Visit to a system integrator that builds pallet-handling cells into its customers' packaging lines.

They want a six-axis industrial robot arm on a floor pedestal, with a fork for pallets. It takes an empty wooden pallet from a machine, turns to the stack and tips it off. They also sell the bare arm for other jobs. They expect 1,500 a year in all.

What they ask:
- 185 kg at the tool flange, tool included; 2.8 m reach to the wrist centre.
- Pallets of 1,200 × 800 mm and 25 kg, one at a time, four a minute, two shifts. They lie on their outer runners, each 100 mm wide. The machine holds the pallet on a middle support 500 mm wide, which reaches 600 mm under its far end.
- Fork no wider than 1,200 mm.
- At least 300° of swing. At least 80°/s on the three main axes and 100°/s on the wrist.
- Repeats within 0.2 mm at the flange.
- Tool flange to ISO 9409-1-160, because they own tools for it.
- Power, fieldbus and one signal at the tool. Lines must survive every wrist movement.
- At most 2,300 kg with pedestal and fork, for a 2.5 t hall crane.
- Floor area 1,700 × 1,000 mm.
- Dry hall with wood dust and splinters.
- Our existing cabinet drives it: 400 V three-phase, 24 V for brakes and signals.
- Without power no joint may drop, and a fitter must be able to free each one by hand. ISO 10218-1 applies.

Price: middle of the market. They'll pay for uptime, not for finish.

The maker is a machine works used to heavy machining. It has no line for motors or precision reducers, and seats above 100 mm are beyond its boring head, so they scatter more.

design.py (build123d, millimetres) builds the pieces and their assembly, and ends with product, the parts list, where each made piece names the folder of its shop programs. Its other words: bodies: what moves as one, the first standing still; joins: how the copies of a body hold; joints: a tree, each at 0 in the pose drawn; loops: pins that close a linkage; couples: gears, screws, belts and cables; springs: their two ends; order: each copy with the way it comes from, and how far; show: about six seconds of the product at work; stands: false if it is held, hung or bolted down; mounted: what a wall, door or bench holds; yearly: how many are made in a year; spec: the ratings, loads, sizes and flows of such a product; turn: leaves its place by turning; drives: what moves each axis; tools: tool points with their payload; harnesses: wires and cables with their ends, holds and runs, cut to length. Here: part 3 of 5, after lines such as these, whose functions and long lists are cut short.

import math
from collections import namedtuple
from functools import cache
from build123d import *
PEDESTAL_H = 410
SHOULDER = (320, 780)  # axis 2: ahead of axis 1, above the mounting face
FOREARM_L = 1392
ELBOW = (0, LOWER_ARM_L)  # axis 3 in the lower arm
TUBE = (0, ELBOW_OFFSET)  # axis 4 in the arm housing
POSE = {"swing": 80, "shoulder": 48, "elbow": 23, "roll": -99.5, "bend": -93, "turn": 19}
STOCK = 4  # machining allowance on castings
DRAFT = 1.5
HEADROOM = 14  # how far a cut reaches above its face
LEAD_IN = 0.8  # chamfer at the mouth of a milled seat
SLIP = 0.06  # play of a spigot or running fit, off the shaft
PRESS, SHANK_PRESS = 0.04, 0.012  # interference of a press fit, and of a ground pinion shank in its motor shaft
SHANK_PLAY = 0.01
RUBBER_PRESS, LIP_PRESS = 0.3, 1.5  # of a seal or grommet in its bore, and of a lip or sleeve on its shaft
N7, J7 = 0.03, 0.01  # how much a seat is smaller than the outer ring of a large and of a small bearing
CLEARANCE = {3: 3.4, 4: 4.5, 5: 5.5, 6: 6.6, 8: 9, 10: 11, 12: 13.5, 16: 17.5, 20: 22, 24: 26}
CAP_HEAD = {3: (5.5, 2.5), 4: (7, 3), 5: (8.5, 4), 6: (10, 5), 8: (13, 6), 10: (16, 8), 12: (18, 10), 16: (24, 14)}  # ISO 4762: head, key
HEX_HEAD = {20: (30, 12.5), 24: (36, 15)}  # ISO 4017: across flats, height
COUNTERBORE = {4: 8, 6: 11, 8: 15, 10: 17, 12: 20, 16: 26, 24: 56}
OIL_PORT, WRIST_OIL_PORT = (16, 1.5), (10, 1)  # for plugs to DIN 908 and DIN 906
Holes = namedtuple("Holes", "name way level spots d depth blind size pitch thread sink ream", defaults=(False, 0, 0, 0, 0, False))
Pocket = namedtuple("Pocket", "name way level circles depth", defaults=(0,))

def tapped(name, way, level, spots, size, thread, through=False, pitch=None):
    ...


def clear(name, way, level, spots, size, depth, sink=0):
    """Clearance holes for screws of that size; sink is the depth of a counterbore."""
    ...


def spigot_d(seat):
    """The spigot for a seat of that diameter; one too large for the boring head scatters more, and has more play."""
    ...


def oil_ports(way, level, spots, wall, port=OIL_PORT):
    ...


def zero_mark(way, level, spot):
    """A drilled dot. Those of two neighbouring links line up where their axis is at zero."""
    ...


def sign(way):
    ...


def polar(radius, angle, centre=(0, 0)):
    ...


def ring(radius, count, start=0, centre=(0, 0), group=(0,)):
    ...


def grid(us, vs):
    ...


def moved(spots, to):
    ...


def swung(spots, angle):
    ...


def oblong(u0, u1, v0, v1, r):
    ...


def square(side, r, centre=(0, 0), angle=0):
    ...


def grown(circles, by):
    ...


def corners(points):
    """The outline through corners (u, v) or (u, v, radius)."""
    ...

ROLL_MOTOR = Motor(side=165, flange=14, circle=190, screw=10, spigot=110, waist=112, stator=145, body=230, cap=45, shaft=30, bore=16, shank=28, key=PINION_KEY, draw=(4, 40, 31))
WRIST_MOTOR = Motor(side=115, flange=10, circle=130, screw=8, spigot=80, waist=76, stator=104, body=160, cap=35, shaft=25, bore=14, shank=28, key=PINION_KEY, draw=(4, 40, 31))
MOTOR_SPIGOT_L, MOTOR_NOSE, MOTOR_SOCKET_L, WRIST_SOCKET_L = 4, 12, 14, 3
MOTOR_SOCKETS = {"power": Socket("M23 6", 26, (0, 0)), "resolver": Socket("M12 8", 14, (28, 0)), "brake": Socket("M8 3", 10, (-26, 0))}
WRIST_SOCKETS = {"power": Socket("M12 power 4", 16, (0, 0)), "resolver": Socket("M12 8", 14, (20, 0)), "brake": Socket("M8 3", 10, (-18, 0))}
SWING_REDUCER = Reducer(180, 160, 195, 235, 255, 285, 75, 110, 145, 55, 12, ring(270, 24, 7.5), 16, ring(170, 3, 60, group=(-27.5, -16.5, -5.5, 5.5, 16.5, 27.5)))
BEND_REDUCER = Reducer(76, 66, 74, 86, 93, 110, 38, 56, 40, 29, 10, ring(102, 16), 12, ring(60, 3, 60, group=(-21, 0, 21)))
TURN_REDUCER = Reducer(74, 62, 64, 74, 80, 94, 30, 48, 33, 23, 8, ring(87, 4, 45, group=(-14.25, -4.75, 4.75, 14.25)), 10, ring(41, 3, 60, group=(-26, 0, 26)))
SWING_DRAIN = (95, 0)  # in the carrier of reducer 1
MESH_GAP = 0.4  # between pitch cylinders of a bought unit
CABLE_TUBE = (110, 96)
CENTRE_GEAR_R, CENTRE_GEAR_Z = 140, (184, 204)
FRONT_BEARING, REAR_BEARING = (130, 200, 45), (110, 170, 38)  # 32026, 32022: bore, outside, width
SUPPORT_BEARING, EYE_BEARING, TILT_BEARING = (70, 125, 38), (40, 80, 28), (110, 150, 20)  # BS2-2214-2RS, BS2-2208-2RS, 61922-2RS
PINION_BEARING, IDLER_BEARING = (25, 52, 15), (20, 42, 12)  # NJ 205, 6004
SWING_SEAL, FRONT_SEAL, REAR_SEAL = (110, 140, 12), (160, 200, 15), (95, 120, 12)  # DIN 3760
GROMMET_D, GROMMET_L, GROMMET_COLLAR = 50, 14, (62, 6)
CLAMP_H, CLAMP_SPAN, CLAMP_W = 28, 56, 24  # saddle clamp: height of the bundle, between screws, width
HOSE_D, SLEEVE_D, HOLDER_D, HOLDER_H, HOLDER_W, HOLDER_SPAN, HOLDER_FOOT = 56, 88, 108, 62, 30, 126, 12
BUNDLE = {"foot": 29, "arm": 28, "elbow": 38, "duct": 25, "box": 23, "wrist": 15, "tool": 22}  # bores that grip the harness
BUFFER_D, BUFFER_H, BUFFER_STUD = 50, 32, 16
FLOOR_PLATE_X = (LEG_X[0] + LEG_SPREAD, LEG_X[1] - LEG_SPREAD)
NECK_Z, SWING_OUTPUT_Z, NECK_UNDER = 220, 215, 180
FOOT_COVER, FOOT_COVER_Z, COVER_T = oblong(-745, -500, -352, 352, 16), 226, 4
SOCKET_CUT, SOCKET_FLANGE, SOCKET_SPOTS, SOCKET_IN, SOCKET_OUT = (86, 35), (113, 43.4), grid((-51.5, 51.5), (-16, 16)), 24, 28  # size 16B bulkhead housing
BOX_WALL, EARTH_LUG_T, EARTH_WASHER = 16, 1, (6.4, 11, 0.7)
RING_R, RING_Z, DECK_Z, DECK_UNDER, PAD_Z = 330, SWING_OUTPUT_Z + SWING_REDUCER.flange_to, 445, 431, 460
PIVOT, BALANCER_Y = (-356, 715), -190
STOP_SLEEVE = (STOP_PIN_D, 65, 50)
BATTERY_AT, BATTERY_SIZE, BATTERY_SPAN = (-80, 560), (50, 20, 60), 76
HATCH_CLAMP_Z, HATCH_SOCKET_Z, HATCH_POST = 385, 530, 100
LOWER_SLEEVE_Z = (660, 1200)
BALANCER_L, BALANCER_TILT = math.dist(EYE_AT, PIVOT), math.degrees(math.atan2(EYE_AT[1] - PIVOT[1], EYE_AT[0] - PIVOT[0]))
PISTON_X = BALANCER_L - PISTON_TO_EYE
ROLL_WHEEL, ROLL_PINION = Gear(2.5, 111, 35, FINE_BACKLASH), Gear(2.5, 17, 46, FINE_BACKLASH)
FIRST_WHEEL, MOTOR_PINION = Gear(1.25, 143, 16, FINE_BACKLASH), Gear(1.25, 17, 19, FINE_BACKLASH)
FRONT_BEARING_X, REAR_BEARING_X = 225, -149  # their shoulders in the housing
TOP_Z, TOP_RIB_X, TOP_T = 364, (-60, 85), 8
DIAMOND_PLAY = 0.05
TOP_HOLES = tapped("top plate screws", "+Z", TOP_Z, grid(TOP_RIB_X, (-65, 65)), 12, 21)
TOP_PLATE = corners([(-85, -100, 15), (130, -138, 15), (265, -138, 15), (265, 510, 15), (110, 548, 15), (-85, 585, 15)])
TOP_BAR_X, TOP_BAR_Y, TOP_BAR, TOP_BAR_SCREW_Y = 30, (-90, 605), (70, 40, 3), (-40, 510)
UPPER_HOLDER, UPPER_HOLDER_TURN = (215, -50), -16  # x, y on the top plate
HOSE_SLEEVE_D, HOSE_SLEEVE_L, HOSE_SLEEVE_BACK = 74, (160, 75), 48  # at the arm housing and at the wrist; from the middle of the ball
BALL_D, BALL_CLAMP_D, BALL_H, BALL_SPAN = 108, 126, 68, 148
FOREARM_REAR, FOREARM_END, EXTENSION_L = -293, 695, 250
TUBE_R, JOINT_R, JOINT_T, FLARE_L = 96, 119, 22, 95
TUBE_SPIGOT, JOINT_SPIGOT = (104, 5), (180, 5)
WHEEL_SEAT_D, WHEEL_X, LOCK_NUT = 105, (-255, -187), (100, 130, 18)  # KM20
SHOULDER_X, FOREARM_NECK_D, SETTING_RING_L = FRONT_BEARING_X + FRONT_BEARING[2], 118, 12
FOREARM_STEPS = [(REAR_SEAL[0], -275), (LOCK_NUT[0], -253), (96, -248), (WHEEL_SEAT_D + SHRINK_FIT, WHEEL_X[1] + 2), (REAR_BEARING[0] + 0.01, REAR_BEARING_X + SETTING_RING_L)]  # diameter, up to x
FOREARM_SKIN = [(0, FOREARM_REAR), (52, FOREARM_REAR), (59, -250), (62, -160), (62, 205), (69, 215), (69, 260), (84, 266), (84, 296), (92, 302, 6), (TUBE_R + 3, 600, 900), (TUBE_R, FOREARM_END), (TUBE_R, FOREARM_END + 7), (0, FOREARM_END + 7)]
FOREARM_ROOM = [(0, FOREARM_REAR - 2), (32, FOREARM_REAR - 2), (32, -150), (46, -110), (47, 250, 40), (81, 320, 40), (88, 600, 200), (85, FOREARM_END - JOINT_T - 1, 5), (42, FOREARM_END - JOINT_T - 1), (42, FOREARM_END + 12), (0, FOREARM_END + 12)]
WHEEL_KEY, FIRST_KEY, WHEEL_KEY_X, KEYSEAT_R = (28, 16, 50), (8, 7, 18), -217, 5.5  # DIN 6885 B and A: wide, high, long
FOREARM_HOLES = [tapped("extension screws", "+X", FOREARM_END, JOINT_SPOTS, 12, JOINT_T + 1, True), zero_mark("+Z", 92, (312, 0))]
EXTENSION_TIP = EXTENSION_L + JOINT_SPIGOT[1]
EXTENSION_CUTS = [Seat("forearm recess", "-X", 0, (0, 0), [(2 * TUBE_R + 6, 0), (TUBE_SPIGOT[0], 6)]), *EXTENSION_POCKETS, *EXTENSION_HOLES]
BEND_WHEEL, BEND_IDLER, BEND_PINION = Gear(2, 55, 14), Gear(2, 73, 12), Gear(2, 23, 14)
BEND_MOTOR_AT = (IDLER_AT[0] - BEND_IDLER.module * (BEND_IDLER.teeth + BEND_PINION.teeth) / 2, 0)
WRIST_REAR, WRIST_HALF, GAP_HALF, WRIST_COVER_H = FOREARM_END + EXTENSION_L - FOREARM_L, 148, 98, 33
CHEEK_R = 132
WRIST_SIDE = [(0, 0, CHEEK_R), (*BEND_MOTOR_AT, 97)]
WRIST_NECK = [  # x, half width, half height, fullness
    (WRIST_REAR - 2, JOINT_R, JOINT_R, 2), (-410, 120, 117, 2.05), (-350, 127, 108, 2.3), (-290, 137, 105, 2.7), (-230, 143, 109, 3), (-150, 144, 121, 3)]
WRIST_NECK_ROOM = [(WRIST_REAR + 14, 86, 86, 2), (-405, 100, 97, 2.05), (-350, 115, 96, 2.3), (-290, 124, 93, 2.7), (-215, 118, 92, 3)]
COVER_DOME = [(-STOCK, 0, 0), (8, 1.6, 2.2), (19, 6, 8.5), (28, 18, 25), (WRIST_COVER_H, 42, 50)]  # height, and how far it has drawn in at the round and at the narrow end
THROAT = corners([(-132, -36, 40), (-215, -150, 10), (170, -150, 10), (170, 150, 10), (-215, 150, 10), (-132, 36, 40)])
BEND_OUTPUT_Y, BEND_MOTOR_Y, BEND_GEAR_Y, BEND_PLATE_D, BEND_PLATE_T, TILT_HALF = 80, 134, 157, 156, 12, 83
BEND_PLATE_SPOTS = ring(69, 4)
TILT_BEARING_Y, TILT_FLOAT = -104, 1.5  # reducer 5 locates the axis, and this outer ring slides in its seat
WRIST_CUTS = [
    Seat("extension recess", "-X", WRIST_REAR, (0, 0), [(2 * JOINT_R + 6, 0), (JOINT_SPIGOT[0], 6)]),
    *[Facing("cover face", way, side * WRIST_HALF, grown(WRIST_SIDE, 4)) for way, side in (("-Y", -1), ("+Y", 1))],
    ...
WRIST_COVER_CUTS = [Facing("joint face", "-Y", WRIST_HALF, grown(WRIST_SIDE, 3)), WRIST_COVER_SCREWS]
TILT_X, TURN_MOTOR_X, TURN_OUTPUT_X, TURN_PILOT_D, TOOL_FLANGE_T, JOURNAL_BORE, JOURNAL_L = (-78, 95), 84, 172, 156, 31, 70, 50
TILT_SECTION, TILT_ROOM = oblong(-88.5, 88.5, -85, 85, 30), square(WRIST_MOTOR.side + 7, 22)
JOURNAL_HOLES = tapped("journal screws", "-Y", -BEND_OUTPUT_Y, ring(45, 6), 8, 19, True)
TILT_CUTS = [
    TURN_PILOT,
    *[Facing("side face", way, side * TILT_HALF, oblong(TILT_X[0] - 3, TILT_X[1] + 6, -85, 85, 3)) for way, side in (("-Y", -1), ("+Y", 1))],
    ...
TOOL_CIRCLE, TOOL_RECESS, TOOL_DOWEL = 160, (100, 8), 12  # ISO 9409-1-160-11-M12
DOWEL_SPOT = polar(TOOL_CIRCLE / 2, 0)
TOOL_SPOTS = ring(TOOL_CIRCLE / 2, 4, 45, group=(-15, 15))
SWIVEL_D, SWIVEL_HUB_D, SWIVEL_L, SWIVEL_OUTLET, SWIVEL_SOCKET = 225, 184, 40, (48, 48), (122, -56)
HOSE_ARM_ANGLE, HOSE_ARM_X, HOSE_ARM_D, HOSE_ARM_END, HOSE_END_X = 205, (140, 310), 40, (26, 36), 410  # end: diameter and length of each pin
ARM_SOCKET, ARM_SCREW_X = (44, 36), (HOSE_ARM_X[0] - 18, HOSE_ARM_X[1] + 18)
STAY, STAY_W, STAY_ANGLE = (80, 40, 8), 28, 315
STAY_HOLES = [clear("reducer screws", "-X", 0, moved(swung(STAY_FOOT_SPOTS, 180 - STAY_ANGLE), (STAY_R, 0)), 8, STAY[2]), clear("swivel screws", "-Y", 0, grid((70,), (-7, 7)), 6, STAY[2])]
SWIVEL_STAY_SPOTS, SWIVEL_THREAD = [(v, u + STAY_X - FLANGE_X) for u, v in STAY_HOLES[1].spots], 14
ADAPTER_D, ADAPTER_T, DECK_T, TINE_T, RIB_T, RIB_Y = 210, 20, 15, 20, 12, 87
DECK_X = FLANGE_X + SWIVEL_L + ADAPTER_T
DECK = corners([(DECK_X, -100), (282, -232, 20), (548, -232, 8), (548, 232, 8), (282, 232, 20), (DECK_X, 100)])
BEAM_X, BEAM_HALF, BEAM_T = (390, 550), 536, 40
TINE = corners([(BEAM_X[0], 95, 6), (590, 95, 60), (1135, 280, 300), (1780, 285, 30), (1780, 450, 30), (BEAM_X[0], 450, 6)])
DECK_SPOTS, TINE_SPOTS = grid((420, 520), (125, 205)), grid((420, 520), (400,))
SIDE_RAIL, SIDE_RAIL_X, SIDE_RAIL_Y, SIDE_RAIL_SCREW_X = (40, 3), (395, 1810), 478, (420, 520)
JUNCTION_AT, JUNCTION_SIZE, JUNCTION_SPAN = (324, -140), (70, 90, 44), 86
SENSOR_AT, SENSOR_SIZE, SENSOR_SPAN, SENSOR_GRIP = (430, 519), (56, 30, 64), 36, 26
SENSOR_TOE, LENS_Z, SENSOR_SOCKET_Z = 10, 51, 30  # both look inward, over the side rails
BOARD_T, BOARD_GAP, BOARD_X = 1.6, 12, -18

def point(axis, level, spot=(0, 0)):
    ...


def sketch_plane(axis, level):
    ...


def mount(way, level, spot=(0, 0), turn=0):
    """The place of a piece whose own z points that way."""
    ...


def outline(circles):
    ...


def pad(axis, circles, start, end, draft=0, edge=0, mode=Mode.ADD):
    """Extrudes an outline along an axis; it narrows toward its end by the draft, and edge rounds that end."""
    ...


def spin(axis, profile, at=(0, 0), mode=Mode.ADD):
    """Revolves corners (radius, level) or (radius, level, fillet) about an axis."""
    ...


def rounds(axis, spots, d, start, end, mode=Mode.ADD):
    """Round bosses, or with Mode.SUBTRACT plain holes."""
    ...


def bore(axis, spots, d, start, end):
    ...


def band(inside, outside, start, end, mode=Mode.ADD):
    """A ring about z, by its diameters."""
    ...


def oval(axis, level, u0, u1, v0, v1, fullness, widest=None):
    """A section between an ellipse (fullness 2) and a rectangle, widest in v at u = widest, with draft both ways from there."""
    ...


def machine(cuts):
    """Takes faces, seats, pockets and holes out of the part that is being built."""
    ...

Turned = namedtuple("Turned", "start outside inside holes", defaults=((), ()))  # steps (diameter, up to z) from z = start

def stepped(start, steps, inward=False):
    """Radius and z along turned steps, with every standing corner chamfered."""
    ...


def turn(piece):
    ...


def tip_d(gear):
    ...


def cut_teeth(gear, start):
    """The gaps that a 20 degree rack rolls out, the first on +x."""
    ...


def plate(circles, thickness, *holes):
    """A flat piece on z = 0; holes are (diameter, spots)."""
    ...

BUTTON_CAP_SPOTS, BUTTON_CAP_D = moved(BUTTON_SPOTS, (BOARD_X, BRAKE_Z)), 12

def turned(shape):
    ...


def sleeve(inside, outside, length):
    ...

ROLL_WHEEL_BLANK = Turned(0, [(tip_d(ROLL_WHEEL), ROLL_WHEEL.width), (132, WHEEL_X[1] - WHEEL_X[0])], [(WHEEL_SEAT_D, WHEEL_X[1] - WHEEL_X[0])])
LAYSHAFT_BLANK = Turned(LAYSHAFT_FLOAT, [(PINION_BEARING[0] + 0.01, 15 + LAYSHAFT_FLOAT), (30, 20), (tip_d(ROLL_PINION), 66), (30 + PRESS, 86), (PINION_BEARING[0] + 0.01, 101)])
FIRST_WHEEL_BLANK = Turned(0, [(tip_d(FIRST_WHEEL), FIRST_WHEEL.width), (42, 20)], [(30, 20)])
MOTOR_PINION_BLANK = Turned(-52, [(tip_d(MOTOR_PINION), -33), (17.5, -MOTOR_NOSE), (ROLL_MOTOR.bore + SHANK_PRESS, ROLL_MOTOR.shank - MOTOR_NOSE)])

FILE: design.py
FIRST_KEY_Z = 76


def keyway_reach(d, key):
    return d / 2 + key[1] * 0.4 + 0.3


def key_floor(d, key):
    return d / 2 - key[1] * 0.6


def key_outline(key, at=(0, 0), angle=0):
    return [(*p, key[0] / 2) for p in ring((key[2] - key[0]) / 2, 2, angle, at)]


def keyseat(d, key, z):
    return Pocket("keyseat", "+X", d / 2, key_outline(key, (0, z), 90), d / 2 - key_floor(d, key))


def shank_middle(motor):
    return motor.shank / 2 - MOTOR_NOSE


def shank_keyseat(motor):
    return keyseat(motor.bore, motor.key, shank_middle(motor))


def draw_screw_z(motor):
    return motor.shank - MOTOR_NOSE - motor.draw[2]


def draw_hole(motor, start):
    return clear("draw screw", "-Z", start, [(0, 0)], motor.draw[0], motor.shank - MOTOR_NOSE - start, sink=draw_screw_z(motor) - start)


def draw_thread(motor):
    """Its size, and where it begins and ends in the rotor."""
    return motor.draw[0], motor.shank - MOTOR_NOSE + 2, draw_screw_z(motor) + motor.draw[1] + 3


def cut_keyway(d, key, start, end):
    half, reach = key[0] / 2, keyway_reach(d, key)
    pad("Z", corners([(0, -half), (reach, -half), (reach, half), (0, half)]), start, end, mode=Mode.SUBTRACT)


def pinion(blank, gear, motor):
    with BuildPart() as piece:
        turn(blank)
        cut_teeth(gear, blank.start)
        machine([shank_keyseat(motor), draw_hole(motor, blank.start)])
    return piece.part


def wheel(blank, gear, key=None):
    with BuildPart() as piece:
        turn(blank)
        cut_teeth(gear, blank.start)
        if key:
            cut_keyway(blank.inside[0][0], key, blank.start, blank.outside[-1][1])
    return piece.part


def make_roll_wheel():
    return wheel(ROLL_WHEEL_BLANK, ROLL_WHEEL, WHEEL_KEY)


def make_first_wheel():
    return wheel(FIRST_WHEEL_BLANK, FIRST_WHEEL, FIRST_KEY)


def make_roll_pinion():
    return pinion(MOTOR_PINION_BLANK, MOTOR_PINION, ROLL_MOTOR)


LAYSHAFT_KEYSEAT = keyseat(30, FIRST_KEY, FIRST_KEY_Z)


def make_layshaft():
    with BuildPart() as shaft:
        turn(LAYSHAFT_BLANK)
        cut_teeth(ROLL_PINION, LAYSHAFT_BLANK.outside[1][1])
        machine([LAYSHAFT_KEYSEAT])
    return shaft.part


TOP_BAR_SPOTS = grid((TOP_BAR_X,), TOP_BAR_SCREW_Y)
UPPER_HOLDER_SPOTS, SPARE_PORT = ring(BALL_SPAN / 2, 2, 90 + UPPER_HOLDER_TURN, UPPER_HOLDER), (-42, 470)
TOP_PLATE_HOLES = [tapped("bar and holder screws", "+Z", TOP_T, TOP_BAR_SPOTS + UPPER_HOLDER_SPOTS, 8, TOP_T, True)]


def make_top_plate():
    with BuildPart() as top:
        plate(TOP_PLATE, TOP_T, (CLEARANCE[12], TOP_HOLES.spots), (GROMMET_D, [SPARE_PORT]))
        machine(TOP_PLATE_HOLES)
    return top.part


TOP_BAR_HOLES = [Holes(name, "+Z", TOP_BAR[1] / 2, grid((0,), TOP_BAR_SCREW_Y), d, depth) for name, d, depth in (("screws", CLEARANCE[8], TOP_BAR[1]), ("way for their heads", COUNTERBORE[8], TOP_BAR[2]))]


def make_top_bar():
    wide, high, wall = TOP_BAR
    with BuildPart() as bar:
        with BuildSketch(sketch_plane("Y", TOP_BAR_Y[1])):
            RectangleRounded(wide, high, 2 * wall)
            RectangleRounded(wide - 2 * wall, high - 2 * wall, wall, mode=Mode.SUBTRACT)
        extrude(amount=TOP_BAR_Y[1] - TOP_BAR_Y[0])
        machine(TOP_BAR_HOLES)
    return bar.part


# ================================================================ forearm
@cache
def forearm_skin():
    with BuildPart() as skin:
        spin("X", FOREARM_SKIN)
    return skin.part


@cache
def forearm_room():
    with BuildPart() as room:
        spin("X", FOREARM_ROOM)
    return room.part


FOREARM_SHANK = stepped(FOREARM_REAR, FOREARM_STEPS + [(FOREARM_NECK_D, FRONT_BEARING_X - 6), (FRONT_BEARING[0] + 0.02, SHOULDER_X), (FRONT_SEAL[0], 294), (172, 295)])[:-4]
KEYSEAT_HALF = WHEEL_KEY[2] / 2 + KEYSEAT_R
FOREARM_KEYSEAT = Pocket("keyseat", "+Y", WHEEL_SEAT_D / 2, oblong(WHEEL_KEY_X - KEYSEAT_HALF, WHEEL_KEY_X + KEYSEAT_HALF, -WHEEL_KEY[0] / 2, WHEEL_KEY[0] / 2, KEYSEAT_R), WHEEL_SEAT_D / 2 - key_floor(WHEEL_SEAT_D, WHEEL_KEY))
SETTING_RING = Turned(0, [(FOREARM_NECK_D + 4, SETTING_RING_L)], [(REAR_BEARING[0] + 0.2, SETTING_RING_L)])  # ground to the taper bearings' preload, so that the nut clamps wheel and cone solid


def make_setting_ring():
    return turned(SETTING_RING)


def turn_joint(face, spigot):
    """The face and the spigot of a front end."""
    r, end, tip, beyond = spigot_d(spigot[0]) / 2, face + HEADROOM, face + spigot[1], JOINT_R + 2
    spin("X", [(r, face), (beyond, face), (beyond, end), (0, end), (0, tip), (r - LEAD_IN, tip), (r, tip - LEAD_IN)], mode=Mode.SUBTRACT)


def make_forearm():
    with BuildPart() as forearm:
        add(forearm_skin())
        add(forearm_room(), mode=Mode.SUBTRACT)
        first, last = FOREARM_SHANK[0], FOREARM_SHANK[-1]
        spin("X", [(first[0] - 3, first[1] - 3), *FOREARM_SHANK[1:], (JOINT_R, last[1]), (JOINT_R, first[1] - 3)], mode=Mode.SUBTRACT)
        turn_joint(FOREARM_END, TUBE_SPIGOT)
        machine([FOREARM_KEYSEAT, *FOREARM_HOLES])
    return forearm.part


@cache
def extension_skin():
    with BuildPart() as skin:
        spin("X", [(0, -2), (TUBE_R, -2), (TUBE_R, EXTENSION_L - FLARE_L, 150), (JOINT_R, EXTENSION_L - 8, 40), (JOINT_R, EXTENSION_L + 7), (0, EXTENSION_L + 7)])
    return skin.part


@cache
def extension_room():
    with BuildPart() as room:
        web = EXTENSION_L - 10
        spin("X", [(0, -10), (42, -10), (42, JOINT_T + 2), (86, JOINT_T + 2, 3), (87, web, 4), (21, web), (21, EXTENSION_L + 12), (0, EXTENSION_L + 12)])
    return room.part


def make_extension():
    with BuildPart() as extension:
        add(extension_skin())
        add(extension_room(), mode=Mode.SUBTRACT)
        turn_joint(EXTENSION_L, JOINT_SPIGOT)
        bore("X", [(0, 0)], GROMMET_D, EXTENSION_L - 12, EXTENSION_TIP)
        machine(EXTENSION_CUTS)
    return extension.part


# ================================================================ wrist
def neck_loft(rows):
    return Solid.make_loft([oval("X", x, -wide, wide, -high, high, fullness) for x, wide, high, fullness in rows])


@cache
def wrist_housing_skin():
    reach = WRIST_HALF + STOCK
    with BuildPart() as skin:
        for side in (-1, 1):
            pad("Y", grown(WRIST_SIDE, reach * math.tan(math.radians(DRAFT))), 0, side * reach, DRAFT)
        add(neck_loft(WRIST_NECK))
    return skin.part


@cache
def wrist_housing_room():
    reach = WRIST_HALF + STOCK
    with BuildPart() as room:  # but for the gap of the fork
        pad("Y", grown(WRIST_SIDE, -21), -reach, -116, 3, 6)
        pad("Y", [(0, 0, 90)], -116, -reach, 3, mode=Mode.SUBTRACT)  # the boss of the support bearing
        add(neck_loft(WRIST_NECK_ROOM))
        rounds("X", [(0, 0)], 140, WRIST_REAR - 10, WRIST_REAR + 30)
        pad("Y", square(WRIST_MOTOR.side + 5, 24, BEND_MOTOR_AT), -reach, reach)
        pad("Y", [(-120, 0, 42), (-262, 0, 42)], -reach, -118, edge=10)  # way for the cables of motor 6
        rounds("Y", [(-264, 0)], 84, -reach, -60)
        for side in (-1, 1):
            pad("Y", grown(THROAT, 2), 0, side * GAP_HALF, DRAFT)
        rounds("Y", [(0, 0)], 2 * (BEND_REDUCER.body - STOCK), 0, reach)
        rounds("Y", [(0, 0)], 132, -reach, 0)
    return room.part


def make_wrist_housing():
    with BuildPart() as housing:
        add(wrist_housing_skin())
        add(wrist_housing_room(), mode=Mode.SUBTRACT)
        machine(WRIST_CUTS)
    return housing.part


@cache
def wrist_cover_skin():
    with BuildPart() as skin:
        sections = [sketch_plane("Y", WRIST_HALF + high) * outline([(x, z, r - by) for (x, z, r), by in zip(WRIST_SIDE, drawn_in)]) for high, *drawn_in in COVER_DOME]
        loft(sections)
    return skin.part


@cache
def wrist_cover_room():
    with BuildPart() as room:
        pad("Y", [(0, 0, CHEEK_R - 22), (*BEND_MOTOR_AT, 76)], WRIST_HALF - STOCK, WRIST_HALF + WRIST_COVER_H - 5, 3, 18)
    return room.part


def make_wrist_cover():
    with BuildPart() as cover:
        add(wrist_cover_skin())
        add(wrist_cover_room(), mode=Mode.SUBTRACT)
        machine(WRIST_COVER_CUTS)
    return cover.part


@cache
def tilt_housing_skin():
    with BuildPart() as skin:
        pad("X", TILT_SECTION, TILT_X[1] + STOCK, TILT_X[0], 1.1, 5)
    return skin.part


@cache
def tilt_housing_room():
    with BuildPart() as room:
        pad("X", TILT_ROOM, TILT_X[0], TILT_X[1] + STOCK)
        pad("X", oblong(-30, 30, -71, 71, 9), TILT_X[0], TILT_X[1] + STOCK)
    return room.part


def make_tilt_housing():
    with BuildPart() as housing:
        add(tilt_housing_skin())
        add(tilt_housing_room(), mode=Mode.SUBTRACT)
        machine(TILT_CUTS)
    return housing.part


WRIST_MOTOR_SPOTS = ring(WRIST_MOTOR.circle / 2, 4, 45)
BEND_KEY, BEND_SHAFT_D = (5, 5, 14), 14
TURN_PLATE_T = TURN_OUTPUT_X - TURN_REDUCER.flange_to - TURN_MOTOR_X
TURN_OIL = [oil_ports(way, sign(way) * TURN_REDUCER.flange, [(0, 19.5)], 11, WRIST_OIL_PORT)._replace(depth=37) for way in ("+Y", "-Y")]  # filler and drain
BEND_MOTOR_PLATE = Turned(0, [(spigot_d(BEND_PLATE_D), BEND_PLATE_T)], [(WRIST_MOTOR.spigot, BEND_PLATE_T)], [tapped("motor screws", "+Z", BEND_PLATE_T, WRIST_MOTOR_SPOTS, 8, BEND_PLATE_T, True), clear("screws", "+Z", BEND_PLATE_T, BEND_PLATE_SPOTS, 6, BEND_PLATE_T)])
TURN_MOTOR_PLATE = Turned(0, [(spigot_d(TURN_PILOT_D), TILT_X[1] - TURN_MOTOR_X), (2 * TURN_REDUCER.flange, TURN_PLATE_T)], [(WRIST_MOTOR.spigot, 12), (116, 25.5), (2 * TURN_REDUCER.body, TURN_PLATE_T)], [
    tapped("motor screws", "-Z", 0, WRIST_MOTOR_SPOTS, 8, 13), clear("reducer screws", "+Z", TURN_PLATE_T, TURN_REDUCER.case_spots, TURN_REDUCER.case_screw, TURN_PLATE_T + TURN_MOTOR_X - TILT_X[1]),
    *TURN_OIL, zero_mark("-X", -TURN_REDUCER.flange, (0, TURN_PLATE_T - 6))])

JOURNAL = Turned(0, [(spigot_d(TILT_BEARING[0]), 22), (TILT_BEARING[0] + 0.02, TILT_BEARING[2] - TILT_BEARING_Y - BEND_OUTPUT_Y), (120, JOURNAL_L)], [(JOURNAL_BORE, JOURNAL_L)], [clear("screws", "+Z", JOURNAL_L, JOURNAL_HOLES.spots, 8, JOURNAL_L, sink=14)])
IDLER_STUD = Turned(-24, [(20 + PRESS, 0), (26, 10), (IDLER_BEARING[0] + 0.01, 22), (19, 23.3), (IDLER_BEARING[0] + 0.01, 26)])
BEND_WHEEL_BLANK = Turned(0, [(tip_d(BEND_WHEEL), BEND_WHEEL.width)], [(BEND_SHAFT_D, BEND_WHEEL.width)])
BEND_IDLER_BLANK = Turned(0, [(tip_d(BEND_IDLER), BEND_IDLER.width), (56, 15)], [(IDLER_BEARING[1] - J7, BEND_IDLER.width), (37, 15)])
BEND_PINION_Z = BEND_MOTOR_Y - BEND_GEAR_Y
BEND_PINION_BLANK = Turned(BEND_PINION_Z - BEND_PINION.width, [(tip_d(BEND_PINION), BEND_PINION_Z), (24, -MOTOR_NOSE), (WRIST_MOTOR.bore - SHANK_PLAY, WRIST_MOTOR.shank - MOTOR_NOSE)])
TOOL_RECESS_Z = TOOL_FLANGE_T - TOOL_RECESS[1]
TOOL_FLANGE = Turned(0, [(144, 8), (200, TOOL_FLANGE_T)], [(2 * TURN_REDUCER.output, 3), (24, TOOL_RECESS_Z), (TOOL_RECESS[0], TOOL_FLANGE_T)], [
    clear("reducer screws", "+Z", TOOL_RECESS_Z, TURN_REDUCER.spots, TURN_REDUCER.screw, TOOL_RECESS_Z - 3, sink=10),
    tapped("tool screws", "+Z", TOOL_FLANGE_T, ring(TOOL_CIRCLE / 2, 12)[1:], 12, TOOL_FLANGE_T - 8, True),
    Holes("dowel hole", "+Z", TOOL_FLANGE_T, [DOWEL_SPOT], TOOL_DOWEL, 14, True, ream=True), zero_mark("+X", 100, (0, 14))])


def make_bend_motor_plate():
    return turned(BEND_MOTOR_PLATE)


def make_turn_motor_plate():
    return turned(TURN_MOTOR_PLATE)


def make_journal():
    return turned(JOURNAL)


def make_idler_stud():
    return turned(IDLER_STUD)


def make_bend_wheel():
    return wheel(BEND_WHEEL_BLANK, BEND_WHEEL, BEND_KEY)


def make_bend_idler():
    return wheel(BEND_IDLER_BLANK, BEND_IDLER)


def make_bend_pinion():
    return pinion(BEND_PINION_BLANK, BEND_PINION, WRIST_MOTOR)


def make_tool_flange():
    return turned(TOOL_FLANGE)


# ================================================================ fork
def both_sides(spots):
    return spots + [(x, -y) for x, y in spots]


FORK_ADAPTER = Turned(-6, [(TOOL_RECESS[0] - SLIP, 0), (ADAPTER_D, ADAPTER_T)], holes=[clear("screws", "-Z", 0, TOOL_SPOTS, 12, ADAPTER_T), Holes("dowel hole", "-Z", 0, [DOWEL_SPOT], TOOL_DOWEL + 0.1, 13, True), Holes("way for the lead", "-Z", 0, [SWIVEL_OUTLET], 16, ADAPTER_T)])
FORK_RIB = corners([(DECK_X, 0), (DECK_X, -48), (BEAM_X[0] - 4, -20, 4), (BEAM_X[0] - 4, 0)])
BEAM_TOP, BEAM_UNDER = -TINE_T, -TINE_T - BEAM_T
SIDE_RAIL_SPOTS = both_sides(grid(SIDE_RAIL_SCREW_X, (SIDE_RAIL_Y,)))
SENSOR_SPOTS, JUNCTION_SPOTS = both_sides(ring(SENSOR_SPAN / 2, 2, -SENSOR_TOE, SENSOR_AT)), ring(JUNCTION_SPAN / 2, 2, 0, JUNCTION_AT)
CROSS_BEAM_HOLES = [
    tapped("tine screws", "+Z", BEAM_TOP, both_sides(DECK_SPOTS + TINE_SPOTS), 16, BEAM_T, True),
    tapped("rail screws", "+Z", BEAM_TOP, SIDE_RAIL_SPOTS, 8, BEAM_T, True),
    tapped("sensor screws", "+Z", BEAM_TOP, SENSOR_SPOTS, 4, 12)]
FORK_DECK_HOLES = [clear("screws", "+Z", DECK_T, both_sides(DECK_SPOTS), 16, DECK_T), tapped("junction box screws", "+Z", DECK_T, JUNCTION_SPOTS, 6, DECK_T, True)]
SIDE_RAIL_HOLES = [clear("screws", "+Z", SIDE_RAIL[0] / 2, grid(SIDE_RAIL_SCREW_X, (0,)), 8, SIDE_RAIL[0])]


def make_fork_adapter():
    return turned(FORK_ADAPTER)


def make_fork_deck():
    with BuildPart() as deck:
        plate(DECK, DECK_T)
        machine(FORK_DECK_HOLES)
    return deck.part


def make_fork_rib():
    with BuildPart() as rib:
        plate(FORK_RIB, RIB_T)
    return rib.part


def make_cross_beam():
    with BuildPart() as beam:
        with BuildSketch(Plane.XZ):
            with Locations((BEAM_X[0], BEAM_UNDER)):
                Rectangle(BEAM_X[1] - BEAM_X[0], BEAM_T, align=Align.MIN)
        extrude(amount=BEAM_HALF, both=True)
        machine(CROSS_BEAM_HOLES)
    return beam.part


TINE_HOLES = [clear("screws", "+Z", TINE_T, DECK_SPOTS + TINE_SPOTS, 16, TINE_T)]


def make_tine():
    with BuildPart() as tine:
        plate(TINE, TINE_T)
        machine(TINE_HOLES)
    return tine.part


def make_side_rail():
    side, wall = SIDE_RAIL
    with BuildPart() as rail:
        with BuildSketch(Plane.YZ.offset(SIDE_RAIL_X[0])):
            RectangleRounded(side, side, 2 * wall)
            RectangleRounded(side - 2 * wall, side - 2 * wall, wall, mode=Mode.SUBTRACT)
        extrude(amount=SIDE_RAIL_X[1] - SIDE_RAIL_X[0])
        machine(SIDE_RAIL_HOLES)
    return rail.part


RAIL_PLUG = (150, 25, 33.7)


def make_rail_plug():
    with BuildPart() as plug:
        with Locations((SIDE_RAIL_X[0] + RAIL_PLUG[0] / 2, 0, 0)):
            Box(*RAIL_PLUG)
        machine(SIDE_RAIL_HOLES)
    return plug.part


HOSE_ARM = Turned(HOSE_ARM_X[0] - HOSE_ARM_END[1], [(HOSE_ARM_END[0] - SLIP, HOSE_ARM_X[0]), (HOSE_ARM_D, HOSE_ARM_X[1]), (HOSE_ARM_END[0] - SLIP, HOSE_ARM_X[1] + HOSE_ARM_END[1])],
                  holes=[clear("cross screws", "+X", HOSE_ARM_END[0] / 2, grid((0,), ARM_SCREW_X), 8, HOSE_ARM_END[0])])


def make_hose_arm():
    return turned(HOSE_ARM)


def make_swivel_stay():
    long, short, wall = STAY
    with BuildPart() as stay:
        pad("Z", corners([(0, 0), (long, 0), (long, wall), (wall, wall), (wall, short), (0, short)]), -STAY_W / 2, STAY_W / 2)
        machine(STAY_HOLES)
    return stay.part


# ================================================================ bought: servo motors (z from the flange to the rear), insides
def motor_section(motor):
    wide, waist = motor.side / 2 - 2, motor.waist / 2
    quarter = [(wide, -waist, 6), (wide, waist, 6), (waist, waist, 8)]
    return corners([(*polar(math.hypot(u, v), math.degrees(math.atan2(v, u)) + a), r) for a in range(0, 360, 90) for u, v, r in quarter])


def motor_zones(motor):
    """Where the winding begins and ends, and where the rear shield ends."""
    return motor.flange + 12, motor.body - 46, motor.body - 32


MOTOR_BEARING_W = 12
O_RING_CORD, O_RING_GROOVE = 2, (1.6, 2.6)  # deep, wide


def o_ring(mean_d, z):
    with BuildPart() as seal:
        with Locations((0, 0, z)):
            Torus(mean_d / 2, O_RING_CORD / 2)
    return seal.part


def spigot_groove(seat, z):
    band(seat - 2 * O_RING_GROOVE[0], seat, z - O_RING_GROOVE[1] / 2, z + O_RING_GROOVE[1] / 2, Mode.SUBTRACT)


@cache
def make_spigot_seal(seat, z=0):
    return o_ring(seat - 2 * O_RING_GROOVE[0] + O_RING_CORD, z)


@cache
def make_motor_housing(motor):
    front, back, shield = motor_zones(motor)
    with BuildPart() as housing:
        pad("Z", square(motor.side, 20), 0, motor.flange)
        pad("Z", motor_section(motor), motor.flange, motor.body)
        rounds("Z", [(0, 0)], spigot_d(motor.spigot), -MOTOR_SPIGOT_L, 0)
        spigot_groove(motor.spigot, -MOTOR_SPIGOT_L / 2)
        bore("Z", [(0, 0)], 2 * motor.shaft, -MOTOR_SPIGOT_L, shield)
        bore("Z", [(0, 0)], motor.stator, front - 4, back)
        bore("Z", [(0, 0)], motor.stator, shield, motor.body)
        bore("Z", ring(motor.circle / 2, 4, 45), CLEARANCE[motor.screw], 0, motor.flange)
    return housing.part


@cache
def make_motor_cap(motor):
    end = motor.body + motor.cap
    with BuildPart() as cap:
        pad("Z", motor_section(motor), motor.body, end, edge=4)
        bore("Z", [(0, 0)], 70, motor.body, end - 5)
        if motor != WRIST_MOTOR:
            for socket in MOTOR_SOCKETS.values():
                rounds("X", moved([socket.at], (0, motor.body + motor.cap / 2)), socket.d, motor.side / 2 - 2, motor.side / 2 + MOTOR_SOCKET_L)
    return cap.part


def make_wrist_motor_sockets():
    with BuildPart() as sockets:
        plate(oblong(-28, 31, -12, 12, 6), 1)
        for socket in WRIST_SOCKETS.values():
            rounds("Z", [socket.at], socket.d, 0, WRIST_SOCKET_L)
    return sockets.part


@cache
def make_motor_stator(motor):
    front, back, _ = motor_zones(motor)
    outside, inside = motor.stator / 2, 0.3 * motor.stator
    with BuildPart() as stator:
        spin("Z", [(inside, front), (outside - 5, front, 5), (outside - 5, front + 14), (outside, front + 14), (outside, back - 18), (outside - 5, back - 18), (outside - 5, back - 4, 5), (inside, back - 4)])
    return stator.part


@cache
def make_motor_rotor(motor):
    front, back, _ = motor_zones(motor)
    end, (screw, floor, thread_end) = motor.body + 24, draw_thread(motor)
    with BuildPart() as rotor:
        turn(Turned(-MOTOR_NOSE, [(motor.shaft - SLIP, MOTOR_BEARING_W), (motor.shaft + 6, front + 14), (0.6 * motor.stator - 1.6, back - 18), (motor.shaft + 6, back), (motor.shaft - SLIP, motor.body), (18, end)], [(motor.bore, floor), (0, end)]))
        cut_keyway(motor.bore, motor.key, -MOTOR_NOSE, floor)
        bore("Z", [(0, 0)], screw, floor, thread_end)
    return rotor.part


@cache
def make_motor_bearing(motor):
    return sleeve(motor.shaft, 2 * motor.shaft, MOTOR_BEARING_W)


@cache
def make_motor_brake(motor):
    shield, outside = motor_zones(motor)[2], motor.stator - 6
    return turned(Turned(shield, [(outside, shield + 17), (outside - 16, shield + 23), (outside, shield + 28)], [(motor.shaft + 1, shield + 28)]))


@cache
def make_motor_resolver(motor):
    return turned(Turned(motor.body + 4, [(70, motor.body + 10), (52, motor.body + 24)], [(19, motor.body + 24)]))


def make_motor_o_ring(motor):
    return make_spigot_seal(motor.spigot, -MOTOR_SPIGOT_L / 2)


# ================================================================ bought: cycloidal reducers (z from the output face), insides
def disc_zone(reducer):
    return round(0.36 * reducer.case_end), round(0.78 * reducer.case_end)


def seal_zone(reducer):
    return round(0.1 * reducer.case_end) + 2, round(0.18 * reducer.case_end) + 2


def centre_bore(reducer):
    return CABLE_TUBE[0] if reducer is SWING_REDUCER else 2 * (reducer.crank - reducer.gear) + 2


def carrier_posts(reducer, room=0):
    radii = [math.hypot(*spot) for spot in reducer.spots]
    inner, outer, r = min(radii), max(radii), 0.95 * reducer.screw + 1 + room
    half = max(abs(math.degrees(math.atan2(v, u)) % 120 - 60) for u, v in reducer.spots)
    return [[(*polar(outer, a - half), r), (*polar(outer + 1.5, a), r), (*polar(outer, a + half), r), (*polar(0.85 * inner, a + 11), r), (*polar(0.85 * inner, a - 11), r)] for a in (60, 180, 300)]


def crank_d(reducer):
    return round(0.55 * reducer.gear)


def groove_levels(reducer):
    """The case has an O-ring groove on each side of its flange; the side that is seated takes the ring."""
    return reducer.flange_from - 7, reducer.flange_to + 6


def face_seal_d(reducer):
    return 2 * reducer.output - 7


def make_face_seal(reducer):
    return o_ring(face_seal_d(reducer), O_RING_GROOVE[0] - O_RING_CORD / 2)


def make_reducer_case(reducer):
    (front, back), nose = disc_zone(reducer), seal_zone(reducer)[0]
    with BuildPart() as case:
        turn(Turned(nose, [(spigot_d(2 * reducer.body), reducer.flange_from), (2 * reducer.flange, reducer.flange_to), (spigot_d(2 * reducer.body), reducer.case_end)],
                    [(2 * reducer.pins, front), (2 * reducer.pins - 4, back), (2 * reducer.pins, reducer.case_end)]))
        bore("Z", reducer.case_spots, CLEARANCE[reducer.case_screw], reducer.flange_from, reducer.flange_to)
        for z in groove_levels(reducer):
            spigot_groove(2 * reducer.body, z)
    return case.part


def carrier_thread(reducer):
    return 2 * reducer.screw


def make_reducer_carrier(reducer, through):
    front, back = disc_zone(reducer)
    with BuildPart() as carrier:
        rounds("Z", [(0, 0)], 2 * reducer.output - SLIP, 0, front)
        band(spigot_d(2 * reducer.output), 2 * reducer.pins, 0, seal_zone(reducer)[0] - 1, Mode.SUBTRACT)
        for post in carrier_posts(reducer):
            pad("Z", post, front, back)
        rounds("Z", [(0, 0)], 2 * reducer.output - SLIP, back, reducer.case_end)
        bore("Z", ring(reducer.crank, 3), crank_d(reducer), front / 2, reducer.case_end)
        if reducer is SWING_REDUCER:
            rounds("Z", [(0, 0)], CABLE_TUBE[0] - SLIP, front, PAD_Z - 14 - SWING_OUTPUT_Z)
            rounds("Z", [(0, 0)], CABLE_TUBE[0] + 10, CENTRE_GEAR_Z[1] + 0.1, CENTRE_GEAR_Z[1] + 4)
            bore("Z", [(0, 0)], CABLE_TUBE[1], 0, PAD_Z)
            bore("Z", [SWING_DRAIN], OIL_PORT[0], 0, front)
        else:
            bore("Z", [(0, 0)], centre_bore(reducer), front / 2, reducer.case_end)
        if through:
            band(face_seal_d(reducer) - O_RING_GROOVE[1], face_seal_d(reducer) + O_RING_GROOVE[1], 0, O_RING_GROOVE[0], Mode.SUBTRACT)
            machine([clear("screws", "+Z", reducer.case_end, reducer.spots, reducer.screw, reducer.case_end, sink=reducer.screw + 1)])
        else:
            bore("Z", reducer.spots, reducer.screw, 0, carrier_thread(reducer))
    return carrier.part


def make_reducer_disc(reducer):
    front, back = disc_zone(reducer)
    with BuildPart() as disc:
        plate([(0, 0, reducer.pins - 2 - MESH_GAP)], (back - front) / 2 - 1, (1.4 * crank_d(reducer), ring(reducer.crank, 3)), (centre_bore(reducer) + 4, [(0, 0)]))
        for window in carrier_posts(reducer, 1.5):
            pad("Z", window, 0, (back - front) / 2, mode=Mode.SUBTRACT)
    return disc.part


def make_reducer_crank(reducer):
    (front, back), d = disc_zone(reducer), crank_d(reducer)
    return turned(Turned(front / 2, [(d, front), (1.4 * d, back), (d, reducer.case_end + 2), (2 * reducer.gear, reducer.length)]))


def bearing_w(reducer):
    return disc_zone(reducer)[0] - seal_zone(reducer)[1]


def make_reducer_bearing(reducer):
    return sleeve(2 * reducer.output, 2 * reducer.pins, bearing_w(reducer))


def lip_seal(inside, outside, width):
    r, wall = inside / 2, min(2.5, width / 3)
    with BuildPart() as seal:
        spin("Z", [(r, 0), (outside / 2, 0), (outside / 2, width), (outside / 2 - wall, width), (outside / 2 - wall, wall), (r + wall, wall), (r + wall, 0.8 * width), (r, 0.8 * width)])
    return seal.part


def make_shaft_seal(seal):
    return lip_seal(seal[0] - LIP_PRESS, seal[1] + RUBBER_PRESS, seal[2])


def make_reducer_seal(reducer):
    start, end = seal_zone(reducer)
    return lip_seal(2 * reducer.output - 0.26 * (end - start), 2 * reducer.pins, end - start)  # its lip is stretched over the carrier


def input_d(reducer):
    return 2 * (reducer.crank - reducer.gear - MESH_GAP)


def make_input_gear(d, teeth, motor, motor_z, fit=SHANK_PRESS):
    """A pinion on a keyed shank, with z from its motor's flange; teeth (from, to) and motor_z are measured from the reducer's output face."""
    start, end = (z - motor_z for z in teeth)
    return turned(Turned(start, [(d, end), (min(d - 0.4, motor.bore + 8), -MOTOR_NOSE), (motor.bore + fit, motor.shank - MOTOR_NOSE)], holes=[shank_keyseat(motor), draw_hole(motor, start)]))


def make_centre_gear():
    reducer = SWING_REDUCER
    return turned(Turned(reducer.case_end + 0.1, [(CABLE_TUBE[0] + 20, reducer.case_end + 2), (input_d(reducer), CENTRE_GEAR_Z[0]), (2 * CENTRE_GEAR_R, CENTRE_GEAR_Z[1])], [(CABLE_TUBE[0], CENTRE_GEAR_Z[1])]))


def make_bend_input_shaft():
    reducer, seat = BEND_REDUCER, BEND_GEAR_Y - BEND_OUTPUT_Y
    d, groove = BEND_SHAFT_D - SHANK_PLAY, seat + BEND_WHEEL.width
    end = [(d, groove), (WHEEL_CIRCLIP[0], groove + WHEEL_CIRCLIP[1] + 0.1), (d, groove + 3)]
    with BuildPart() as shaft:
        (front, back), journal = disc_zone(reducer), centre_bore(reducer) - SLIP
        turn(Turned(front / 2 + 0.1, [(journal, front + 0.1), (centre_bore(reducer) + 3, back - 0.1), (journal, reducer.case_end), (input_d(reducer), seat), *end]))
        with BuildSketch(Plane.XY.offset(seat)):
            Rectangle(keyway_reach(BEND_SHAFT_D, BEND_KEY) - 0.3, BEND_KEY[0] - 0.03, align=(Align.MIN, Align.CENTER))
        extrude(amount=BEND_KEY[2] - 1)
    return shaft.part


# ================================================================ bought: standard parts
@cache
def make_screw(standard, d, length):
    with BuildPart() as screw:
        tip = min(0.6, 0.12 * d)
        shank = [(0, -length), (d / 2 - tip, -length), (d / 2, tip - length), (d / 2, 0)]
        if standard == "ISO4017":
            spin("Z", shank + [(0, 0)])
            with BuildSketch():
                RegularPolygon(HEX_HEAD[d][0] / 2, 6, major_radius=False)
            extrude(amount=HEX_HEAD[d][1])
        else:
            head, key = CAP_HEAD[d]
            spin("Z", shank + [(head / 2, 0), (head / 2, 0.9 * d), (0.45 * head, d), (0, d)])
            with BuildSketch(Plane.XY.offset(d)):
                RegularPolygon(key / 2, 6, major_radius=False)
            extrude(amount=-0.55 * d, mode=Mode.SUBTRACT)
    return screw.part


ANCHOR_L = 46  # above the floor


def make_anchor_stud():
    return turned(Turned(0, [(20, ANCHOR_L)]))


def make_anchor_nut():
    with BuildPart() as nut:
        with BuildSketch():
            RegularPolygon(HEX_HEAD[20][0] / 2, 6, major_radius=False)
            Circle(20 / 2, mode=Mode.SUBTRACT)
        extrude(amount=18)
    return nut.part


def race_d(bearing):  # balls and rollers are drawn only in the taper bearings
    return round(bearing[0] + 0.32 * (bearing[1] - bearing[0]), 1)


def make_inner_ring(bearing):
    return sleeve(bearing[0], race_d(bearing), bearing[2])


def make_outer_ring(bearing):
    return sleeve(race_d(bearing) + SLIP, bearing[1], bearing[2])


def roller_set(bearing):
    """Radius of the rollers' circle, their diameter, and how much the raceways rise along z."""
    return (bearing[0] + bearing[1]) / 4, round(0.22 * (bearing[1] - bearing[0])), 0.25


def make_taper_cup(bearing):
    (r, d, rise), width = roller_set(bearing), bearing[2]
    race = lambda z: r + (z - width / 2) * rise + (d / 2 + SLIP / 2) * math.hypot(1, rise)
    with BuildPart() as cup:
        spin("Z", [(race(0), 0), (bearing[1] / 2, 0, 2), (bearing[1] / 2, 0.76 * width), (race(0.76 * width), 0.76 * width)])
    return cup.part


def make_taper_cone(bearing):
    (r, d, rise), width = roller_set(bearing), bearing[2]
    race = lambda z: r + (z - width / 2) * rise - d / 2
    with BuildPart() as cone:
        spin("Z", [(bearing[0] / 2, 0), (race(0), 0), (race(0.87 * width), 0.87 * width), (r + 2, 0.87 * width), (r + 2, width), (bearing[0] / 2, width, 2)])
        with PolarLocations(r, 24):
            with Locations(Pos(0, 0, width / 2) * Rot(0, math.degrees(math.atan(rise)), 0)):
                Cylinder(d / 2, 0.64 * width)
    return cone.part


IDLER_CIRCLIP, WHEEL_CIRCLIP = (19, 1.2), (13.4, 1)  # DIN 471 20 and 14: groove, thickness


def make_circlip(groove, thickness):
    r = groove / 2
    lug = math.degrees(math.asin(3.75 / (r + 2)))
    with BuildPart() as clip:
        with BuildSketch():
            with Locations((0, 0.5)):
                Circle(r + 2.1)
            with Locations(ring(r + 2, 1, -90, group=(-lug, lug))):
                Circle(2.1)
                Circle(1, mode=Mode.SUBTRACT)
            Circle(r, mode=Mode.SUBTRACT)
            Rectangle(3.6, 2 * r, align=(Align.CENTER, Align.MAX), mode=Mode.SUBTRACT)
        extrude(amount=thickness)
    return clip.part


def make_bush(bush):
    return turned(Turned(0, [(bush[1] + PRESS, bush[2])], [(bush[0], bush[2])]))


def make_lock_nut(nut):
    with BuildPart() as lock_nut:
        turn(Turned(0, [(nut[1], nut[2])], [(nut[0], nut[2])]))
        with BuildSketch():
            with PolarLocations(nut[1] / 2, 4):
                Rectangle(0.07 * nut[1], 0.09 * nut[1])
        extrude(amount=nut[2], mode=Mode.SUBTRACT)
    return lock_nut.part


def make_key(key):
    with BuildPart() as parallel_key:
        plate(key_outline(key), key[1])
    return parallel_key.part


def make_wheel_key():
    with BuildPart() as parallel_key:
        Box(WHEEL_KEY[2], *WHEEL_KEY[:2], align=(Align.CENTER, Align.CENTER, Align.MIN))
    return parallel_key.part


OIL_PLUG = {OIL_PORT: (12, 21, 8), WRIST_OIL_PORT: (8, 0, 5)}  # thread length, collar, key
STANDOFF_STUD, POST_THREAD = 4, 14


def make_oil_plug(port):
    length, collar, key = OIL_PLUG[port]
    with BuildPart() as plug:
        steps = [(port[0], 0), (collar, 3)] if collar else [(port[0], 0)]
        turn(Turned(-length, steps))
        with BuildSketch(Plane.XY.offset(steps[-1][1])):
            RegularPolygon(key / 2, 6, major_radius=False)
        extrude(amount=0.5 - key, mode=Mode.SUBTRACT)
    return plug.part


def make_buffer():
    with BuildPart() as buffer:
        spin("Z", [(0, -BUFFER_STUD), (6, -BUFFER_STUD), (6, 0), (BUFFER_D / 2, 0), (BUFFER_D / 2, BUFFER_H, 3), (0, BUFFER_H)])
    return buffer.part


def make_stop_sleeve():
    return sleeve(STOP_SLEEVE[0] - LIP_PRESS, *STOP_SLEEVE[1:])


def make_earth_washer():
    return sleeve(*EARTH_WASHER)


def make_standoff():
    with BuildPart() as standoff:
        with BuildSketch():
            RegularPolygon(5.5 / 2, 6, major_radius=False)
        extrude(amount=BOARD_GAP)
        rounds("Z", [(0, 0)], 3, 0, -STANDOFF_STUD)
        bore("Z", [(0, 0)], 3, 4, BOARD_GAP)
    return standoff.part


def make_clamp_post():
    with BuildPart() as post:
        with BuildSketch():
            RegularPolygon(13 / 2, 6, major_radius=False)
        extrude(amount=HATCH_POST)
        bore("Z", [(0, 0)], 6, 0, POST_THREAD)
        bore("Z", [(0, 0)], 6, HATCH_POST - POST_THREAD, HATCH_POST)
    return post.part


def make_button_cap():
    return turned(Turned(-3.2, [(BUTTON_CAP_D + 1.2, 0), (BUTTON_CAP_D, COVER_T), (BUTTON_CAP_D + 5, COVER_T + 3)]))


def make_grommet(bundle):
    return turned(Turned(-GROMMET_L, [(GROMMET_D + RUBBER_PRESS, 0), GROMMET_COLLAR], [(bundle, GROMMET_COLLAR[1])]))


def make_blanking_cap():
    return turned(Turned(-TOP_T, [(GROMMET_D + RUBBER_PRESS, 0), (GROMMET_COLLAR[0], 26)]))


CLAMP_GRIP = 40


def make_saddle_clamp(bundle):  # its two halves are drawn as one
    with BuildPart() as clamp:
        half = CLAMP_SPAN / 2 + 9
        pad("Y", oblong(-half, half, 0, 2 * CLAMP_H - 6, 3), -CLAMP_W / 2, CLAMP_W / 2)
        bore("Y", [(0, CLAMP_H)], bundle, -CLAMP_W / 2, CLAMP_W / 2)
        machine([clear("screws", "+Z", 2 * CLAMP_H - 6, ring(CLAMP_SPAN / 2, 2), 6, 2 * CLAMP_H - 6, sink=2 * CLAMP_H - 6 - CLAMP_GRIP)])
    return clamp.part


SOCKET_FLANGE_T = 4


def make_bulkhead_socket():
    with BuildPart() as socket:
        with BuildSketch(Plane.XY.offset(-SOCKET_IN)):
            RectangleRounded(SOCKET_CUT[0] - 1, SOCKET_CUT[1] - 1, 3)
        extrude(amount=SOCKET_IN + SOCKET_OUT)
        with BuildSketch():
            RectangleRounded(*SOCKET_FLANGE, 5)
            with Locations(SOCKET_SPOTS):
                Circle(CLEARANCE[4] / 2, mode=Mode.SUBTRACT)
        extrude(amount=SOCKET_FLANGE_T)
        with BuildSketch(Plane.XY.offset(SOCKET_OUT)):
            with GridLocations(8, 7, 6, 4):
                Rectangle(3, 3)
        extrude(amount=-8, mode=Mode.SUBTRACT)
    return socket.part


def holder_body(d, height, span):  # drawn shut, without hinge and latch
    pad("X", [(0, height, d / 2), (-44, 6, 6), (44, 6, 6)], -HOLDER_W / 2, HOLDER_W / 2)
    pad("Z", oblong(-HOLDER_W / 2, HOLDER_W / 2, -span / 2 - 10, span / 2 + 10, 5), 0, HOLDER_FOOT)
    bore("Z", ring(span / 2, 2, 90), CLEARANCE[8], 0, HOLDER_FOOT)


def make_sleeve_holder():
    with BuildPart() as holder:
        holder_body(HOLDER_D, HOLDER_H, HOLDER_SPAN)
        bore("X", [(0, HOLDER_H)], SLEEVE_D, -HOLDER_W / 2, HOLDER_W / 2)
    return holder.part


def make_hose_holder():
    with BuildPart() as holder:
        holder_body(BALL_CLAMP_D, BALL_H, BALL_SPAN)
        with Locations((0, 0, BALL_H)):
            Sphere(BALL_D / 2, rotation=(0, 90, 0), mode=Mode.SUBTRACT)
    return holder.part


def arm_socket(mouth, root, screw_x):
    """The boss that takes one end of the hose arm, with the hole for its cross screw."""
    (wide, high), (d, deep), z = ARM_SOCKET, HOSE_ARM_END, SWIVEL_L / 2
    pad("X", oblong(-wide / 2, wide / 2, z - high / 2, z + high / 2, 8), mouth, root)
    bore("X", [(0, z)], d, mouth, mouth + math.copysign(deep + 1, root - mouth))
    bore("Y", [(screw_x, z)], CLEARANCE[8], wide / 2, 0)
    bore("Y", [(screw_x, z)], 8, 0, -wide / 2)


def make_hose_end_clamp():  # drawn shut, without hinge and latch
    with BuildPart() as clamp:
        rounds("Z", [(HOSE_END_X, 0)], BALL_CLAMP_D, (SWIVEL_L - HOLDER_W) / 2, (SWIVEL_L + HOLDER_W) / 2)
        arm_socket(HOSE_ARM_X[1], HOSE_END_X - BALL_D / 2 - 2, ARM_SCREW_X[1])
        with Locations((HOSE_END_X, 0, SWIVEL_L / 2)):
            Sphere(BALL_D / 2, mode=Mode.SUBTRACT)
    return clamp.part


def make_swivel_housing():
    r, turn_to_stay = SWIVEL_D / 2, STAY_ANGLE - HOSE_ARM_ANGLE
    with BuildPart() as housing:
        turn(Turned(2, [(SWIVEL_D - 5, SWIVEL_L - 2)]))
        arm_socket(HOSE_ARM_X[0], 0, ARM_SCREW_X[0])
        rounds("X", [(SWIVEL_SOCKET[1], SWIVEL_L / 2)], 34, 0, SWIVEL_SOCKET[0])
        pad("Z", swung(oblong(r - 15, r, -18, 18, 2), turn_to_stay), 3, SWIVEL_L - 3)
        bore("Z", [(0, 0)], SWIVEL_HUB_D + SLIP, 0, SWIVEL_L)
        with BuildSketch(Plane.YZ.rotated((0, 0, turn_to_stay)).offset(r)):
            with Locations(SWIVEL_STAY_SPOTS):
                Circle(6 / 2)
        extrude(amount=-SWIVEL_THREAD, mode=Mode.SUBTRACT)
    return housing.part


def make_swivel_hub():  # ISO 9409-1-160 on both sides
    with BuildPart() as hub:
        turn(Turned(-6, [(TOOL_RECESS[0] - SLIP, 0), (SWIVEL_HUB_D, SWIVEL_L)], [(60, SWIVEL_L - TOOL_RECESS[1]), (TOOL_RECESS[0], SWIVEL_L)]))
        bore("Z", TOOL_SPOTS, CLEARANCE[12], 0, SWIVEL_L)
        pad("Z", [(*spot, TOOL_DOWEL / 2 + 0.05) for spot in ring(1, 2, 0, DOWEL_SPOT)], 0, 13, mode=Mode.SUBTRACT)  # a radial slot for the dowel
        rounds("Z", [DOWEL_SPOT], TOOL_DOWEL, SWIVEL_L, SWIVEL_L + 11)
    return hub.part


def make_lower_sleeve():
    length = LOWER_SLEEVE_Z[1] - LOWER_SLEEVE_Z[0]
    return turned(Turned(0, [(SLEEVE_D, 110), (SLEEVE_D - 8, length - 110), (SLEEVE_D, length)], [(BUNDLE["tool"], 16), (SLEEVE_D - 16, length - 16), (BUNDLE["tool"], length)]))


def ball_sleeve(length):
    with BuildPart() as ball:
        turn(Turned(-HOSE_SLEEVE_BACK, [(HOSE_SLEEVE_D - 8, 0), (HOSE_SLEEVE_D, length)]))
        Sphere((BALL_D - SLIP) / 2)
        bore("Z", [(0, 0)], BUNDLE["tool"], -HOSE_SLEEVE_BACK, 0)
        bore("Z", [(0, 0)], HOSE_D, 20 - HOSE_SLEEVE_BACK, length)
    return ball.part


def make_hose_sleeve():
    return ball_sleeve(HOSE_SLEEVE_L[0])


def make_hose_end_sleeve():
    return ball_sleeve(HOSE_SLEEVE_L[1])


def eared_box(size, span, screw, ear_t):
    """A housing on z = 0 with a screw ear at each end of x."""
    with BuildPart() as box:
        pad("Z", oblong(-size[0] / 2, size[0] / 2, -size[1] / 2, size[1] / 2, 5), 0, size[2], edge=3)
        pad("Z", [(*p, 1.2 * screw) for p in ring(span / 2, 2)], 0, ear_t)
        bore("Z", ring(span / 2, 2), CLEARANCE[screw], 0, size[2])
    return box.part


EAR_T, BOX_SOCKET_L = 4, 12


def make_battery():
    return eared_box((BATTERY_SIZE[2], BATTERY_SIZE[0], BATTERY_SIZE[1]), BATTERY_SPAN, 4, EAR_T)


JUNCTION_SOCKETS = {"swivel": (1, -14, 22), "right": (-1, 22, 12), "left": (1, 22, 12)}  # side, x, diameter


def make_junction_box():
    shell = eared_box(JUNCTION_SIZE, JUNCTION_SPAN, 6, EAR_T)
    with BuildPart() as box:
        add(shell)
        for side, x, d in JUNCTION_SOCKETS.values():
            rounds("Y", [(x, JUNCTION_SIZE[2] / 2)], d, side * JUNCTION_SIZE[1] / 2, side * (JUNCTION_SIZE[1] / 2 + BOX_SOCKET_L))
    return box.part


def make_pallet_sensor():
    shell = eared_box(SENSOR_SIZE, SENSOR_SPAN, 4, EAR_T)
    with BuildPart() as sensor:
        add(shell)
        rounds("X", [(0, LENS_Z)], 20, SENSOR_SIZE[0] / 2, SENSOR_SIZE[0] / 2 + 6)
        rounds("X", [(0, SENSOR_SOCKET_Z)], 12, -SENSOR_SIZE[0] / 2, -SENSOR_SIZE[0] / 2 - BOX_SOCKET_L)
        bore("Z", ring(SENSOR_SPAN / 2, 2), 8, SENSOR_GRIP, SENSOR_SIZE[2])
    return sensor.part


def make_dowel(d, length):
    return turned(Turned(0, [(d, length)]))


def make_diamond_pin(d, length):
    """Its head bears on two lands, 1.8 wide, across x only; along x it takes up 0.14 each way."""
    with BuildPart() as pin:
        turn(Turned(0, [(d + PRESS, length / 2), (d - DIAMOND_PLAY, length)]))
        for side in (-1, 1):
            pad("Z", corners([(side * 0.02 * d, -0.6 * d), (side * 0.4 * d, 0), (side * 0.02 * d, 0.6 * d), (side * d, 0.6 * d), (side * d, -0.6 * d)]), length / 2, length, mode=Mode.SUBTRACT)
    return pin.part


BASE = Pos(0, 0, PEDESTAL_H) * Rot(0, 0, -90)
SWING = BASE * Rot(0, 0, POSE["swing"])
LOWER = SWING * Pos(point("Y", 0, SHOULDER)) * Rot(0, POSE["shoulder"], 0)
UPPER = LOWER * Pos(point("Y", 0, ELBOW)) * Rot(0, POSE["elbow"], 0)
ROLL = UPPER * Pos(point("X", 0, TUBE)) * Rot(POSE["roll"], 0, 0)
WRIST = ROLL * Pos(FOREARM_L, 0, 0)
TILT = WRIST * Rot(0, POSE["bend"], 0)
TOOL = TILT * Rot(POSE["turn"], 0, 0)
BALANCER = SWING * Pos(point("Y", BALANCER_Y, PIVOT)) * Rot(0, -BALANCER_TILT, 0)
ROD = BALANCER * mount("+X", PISTON_X)

FLOOR_PLATES = [BASE * mount("+Z", -PEDESTAL_H, (x, 0), angle) for x, angle in zip(FLOOR_PLATE_X, (0, 180))]
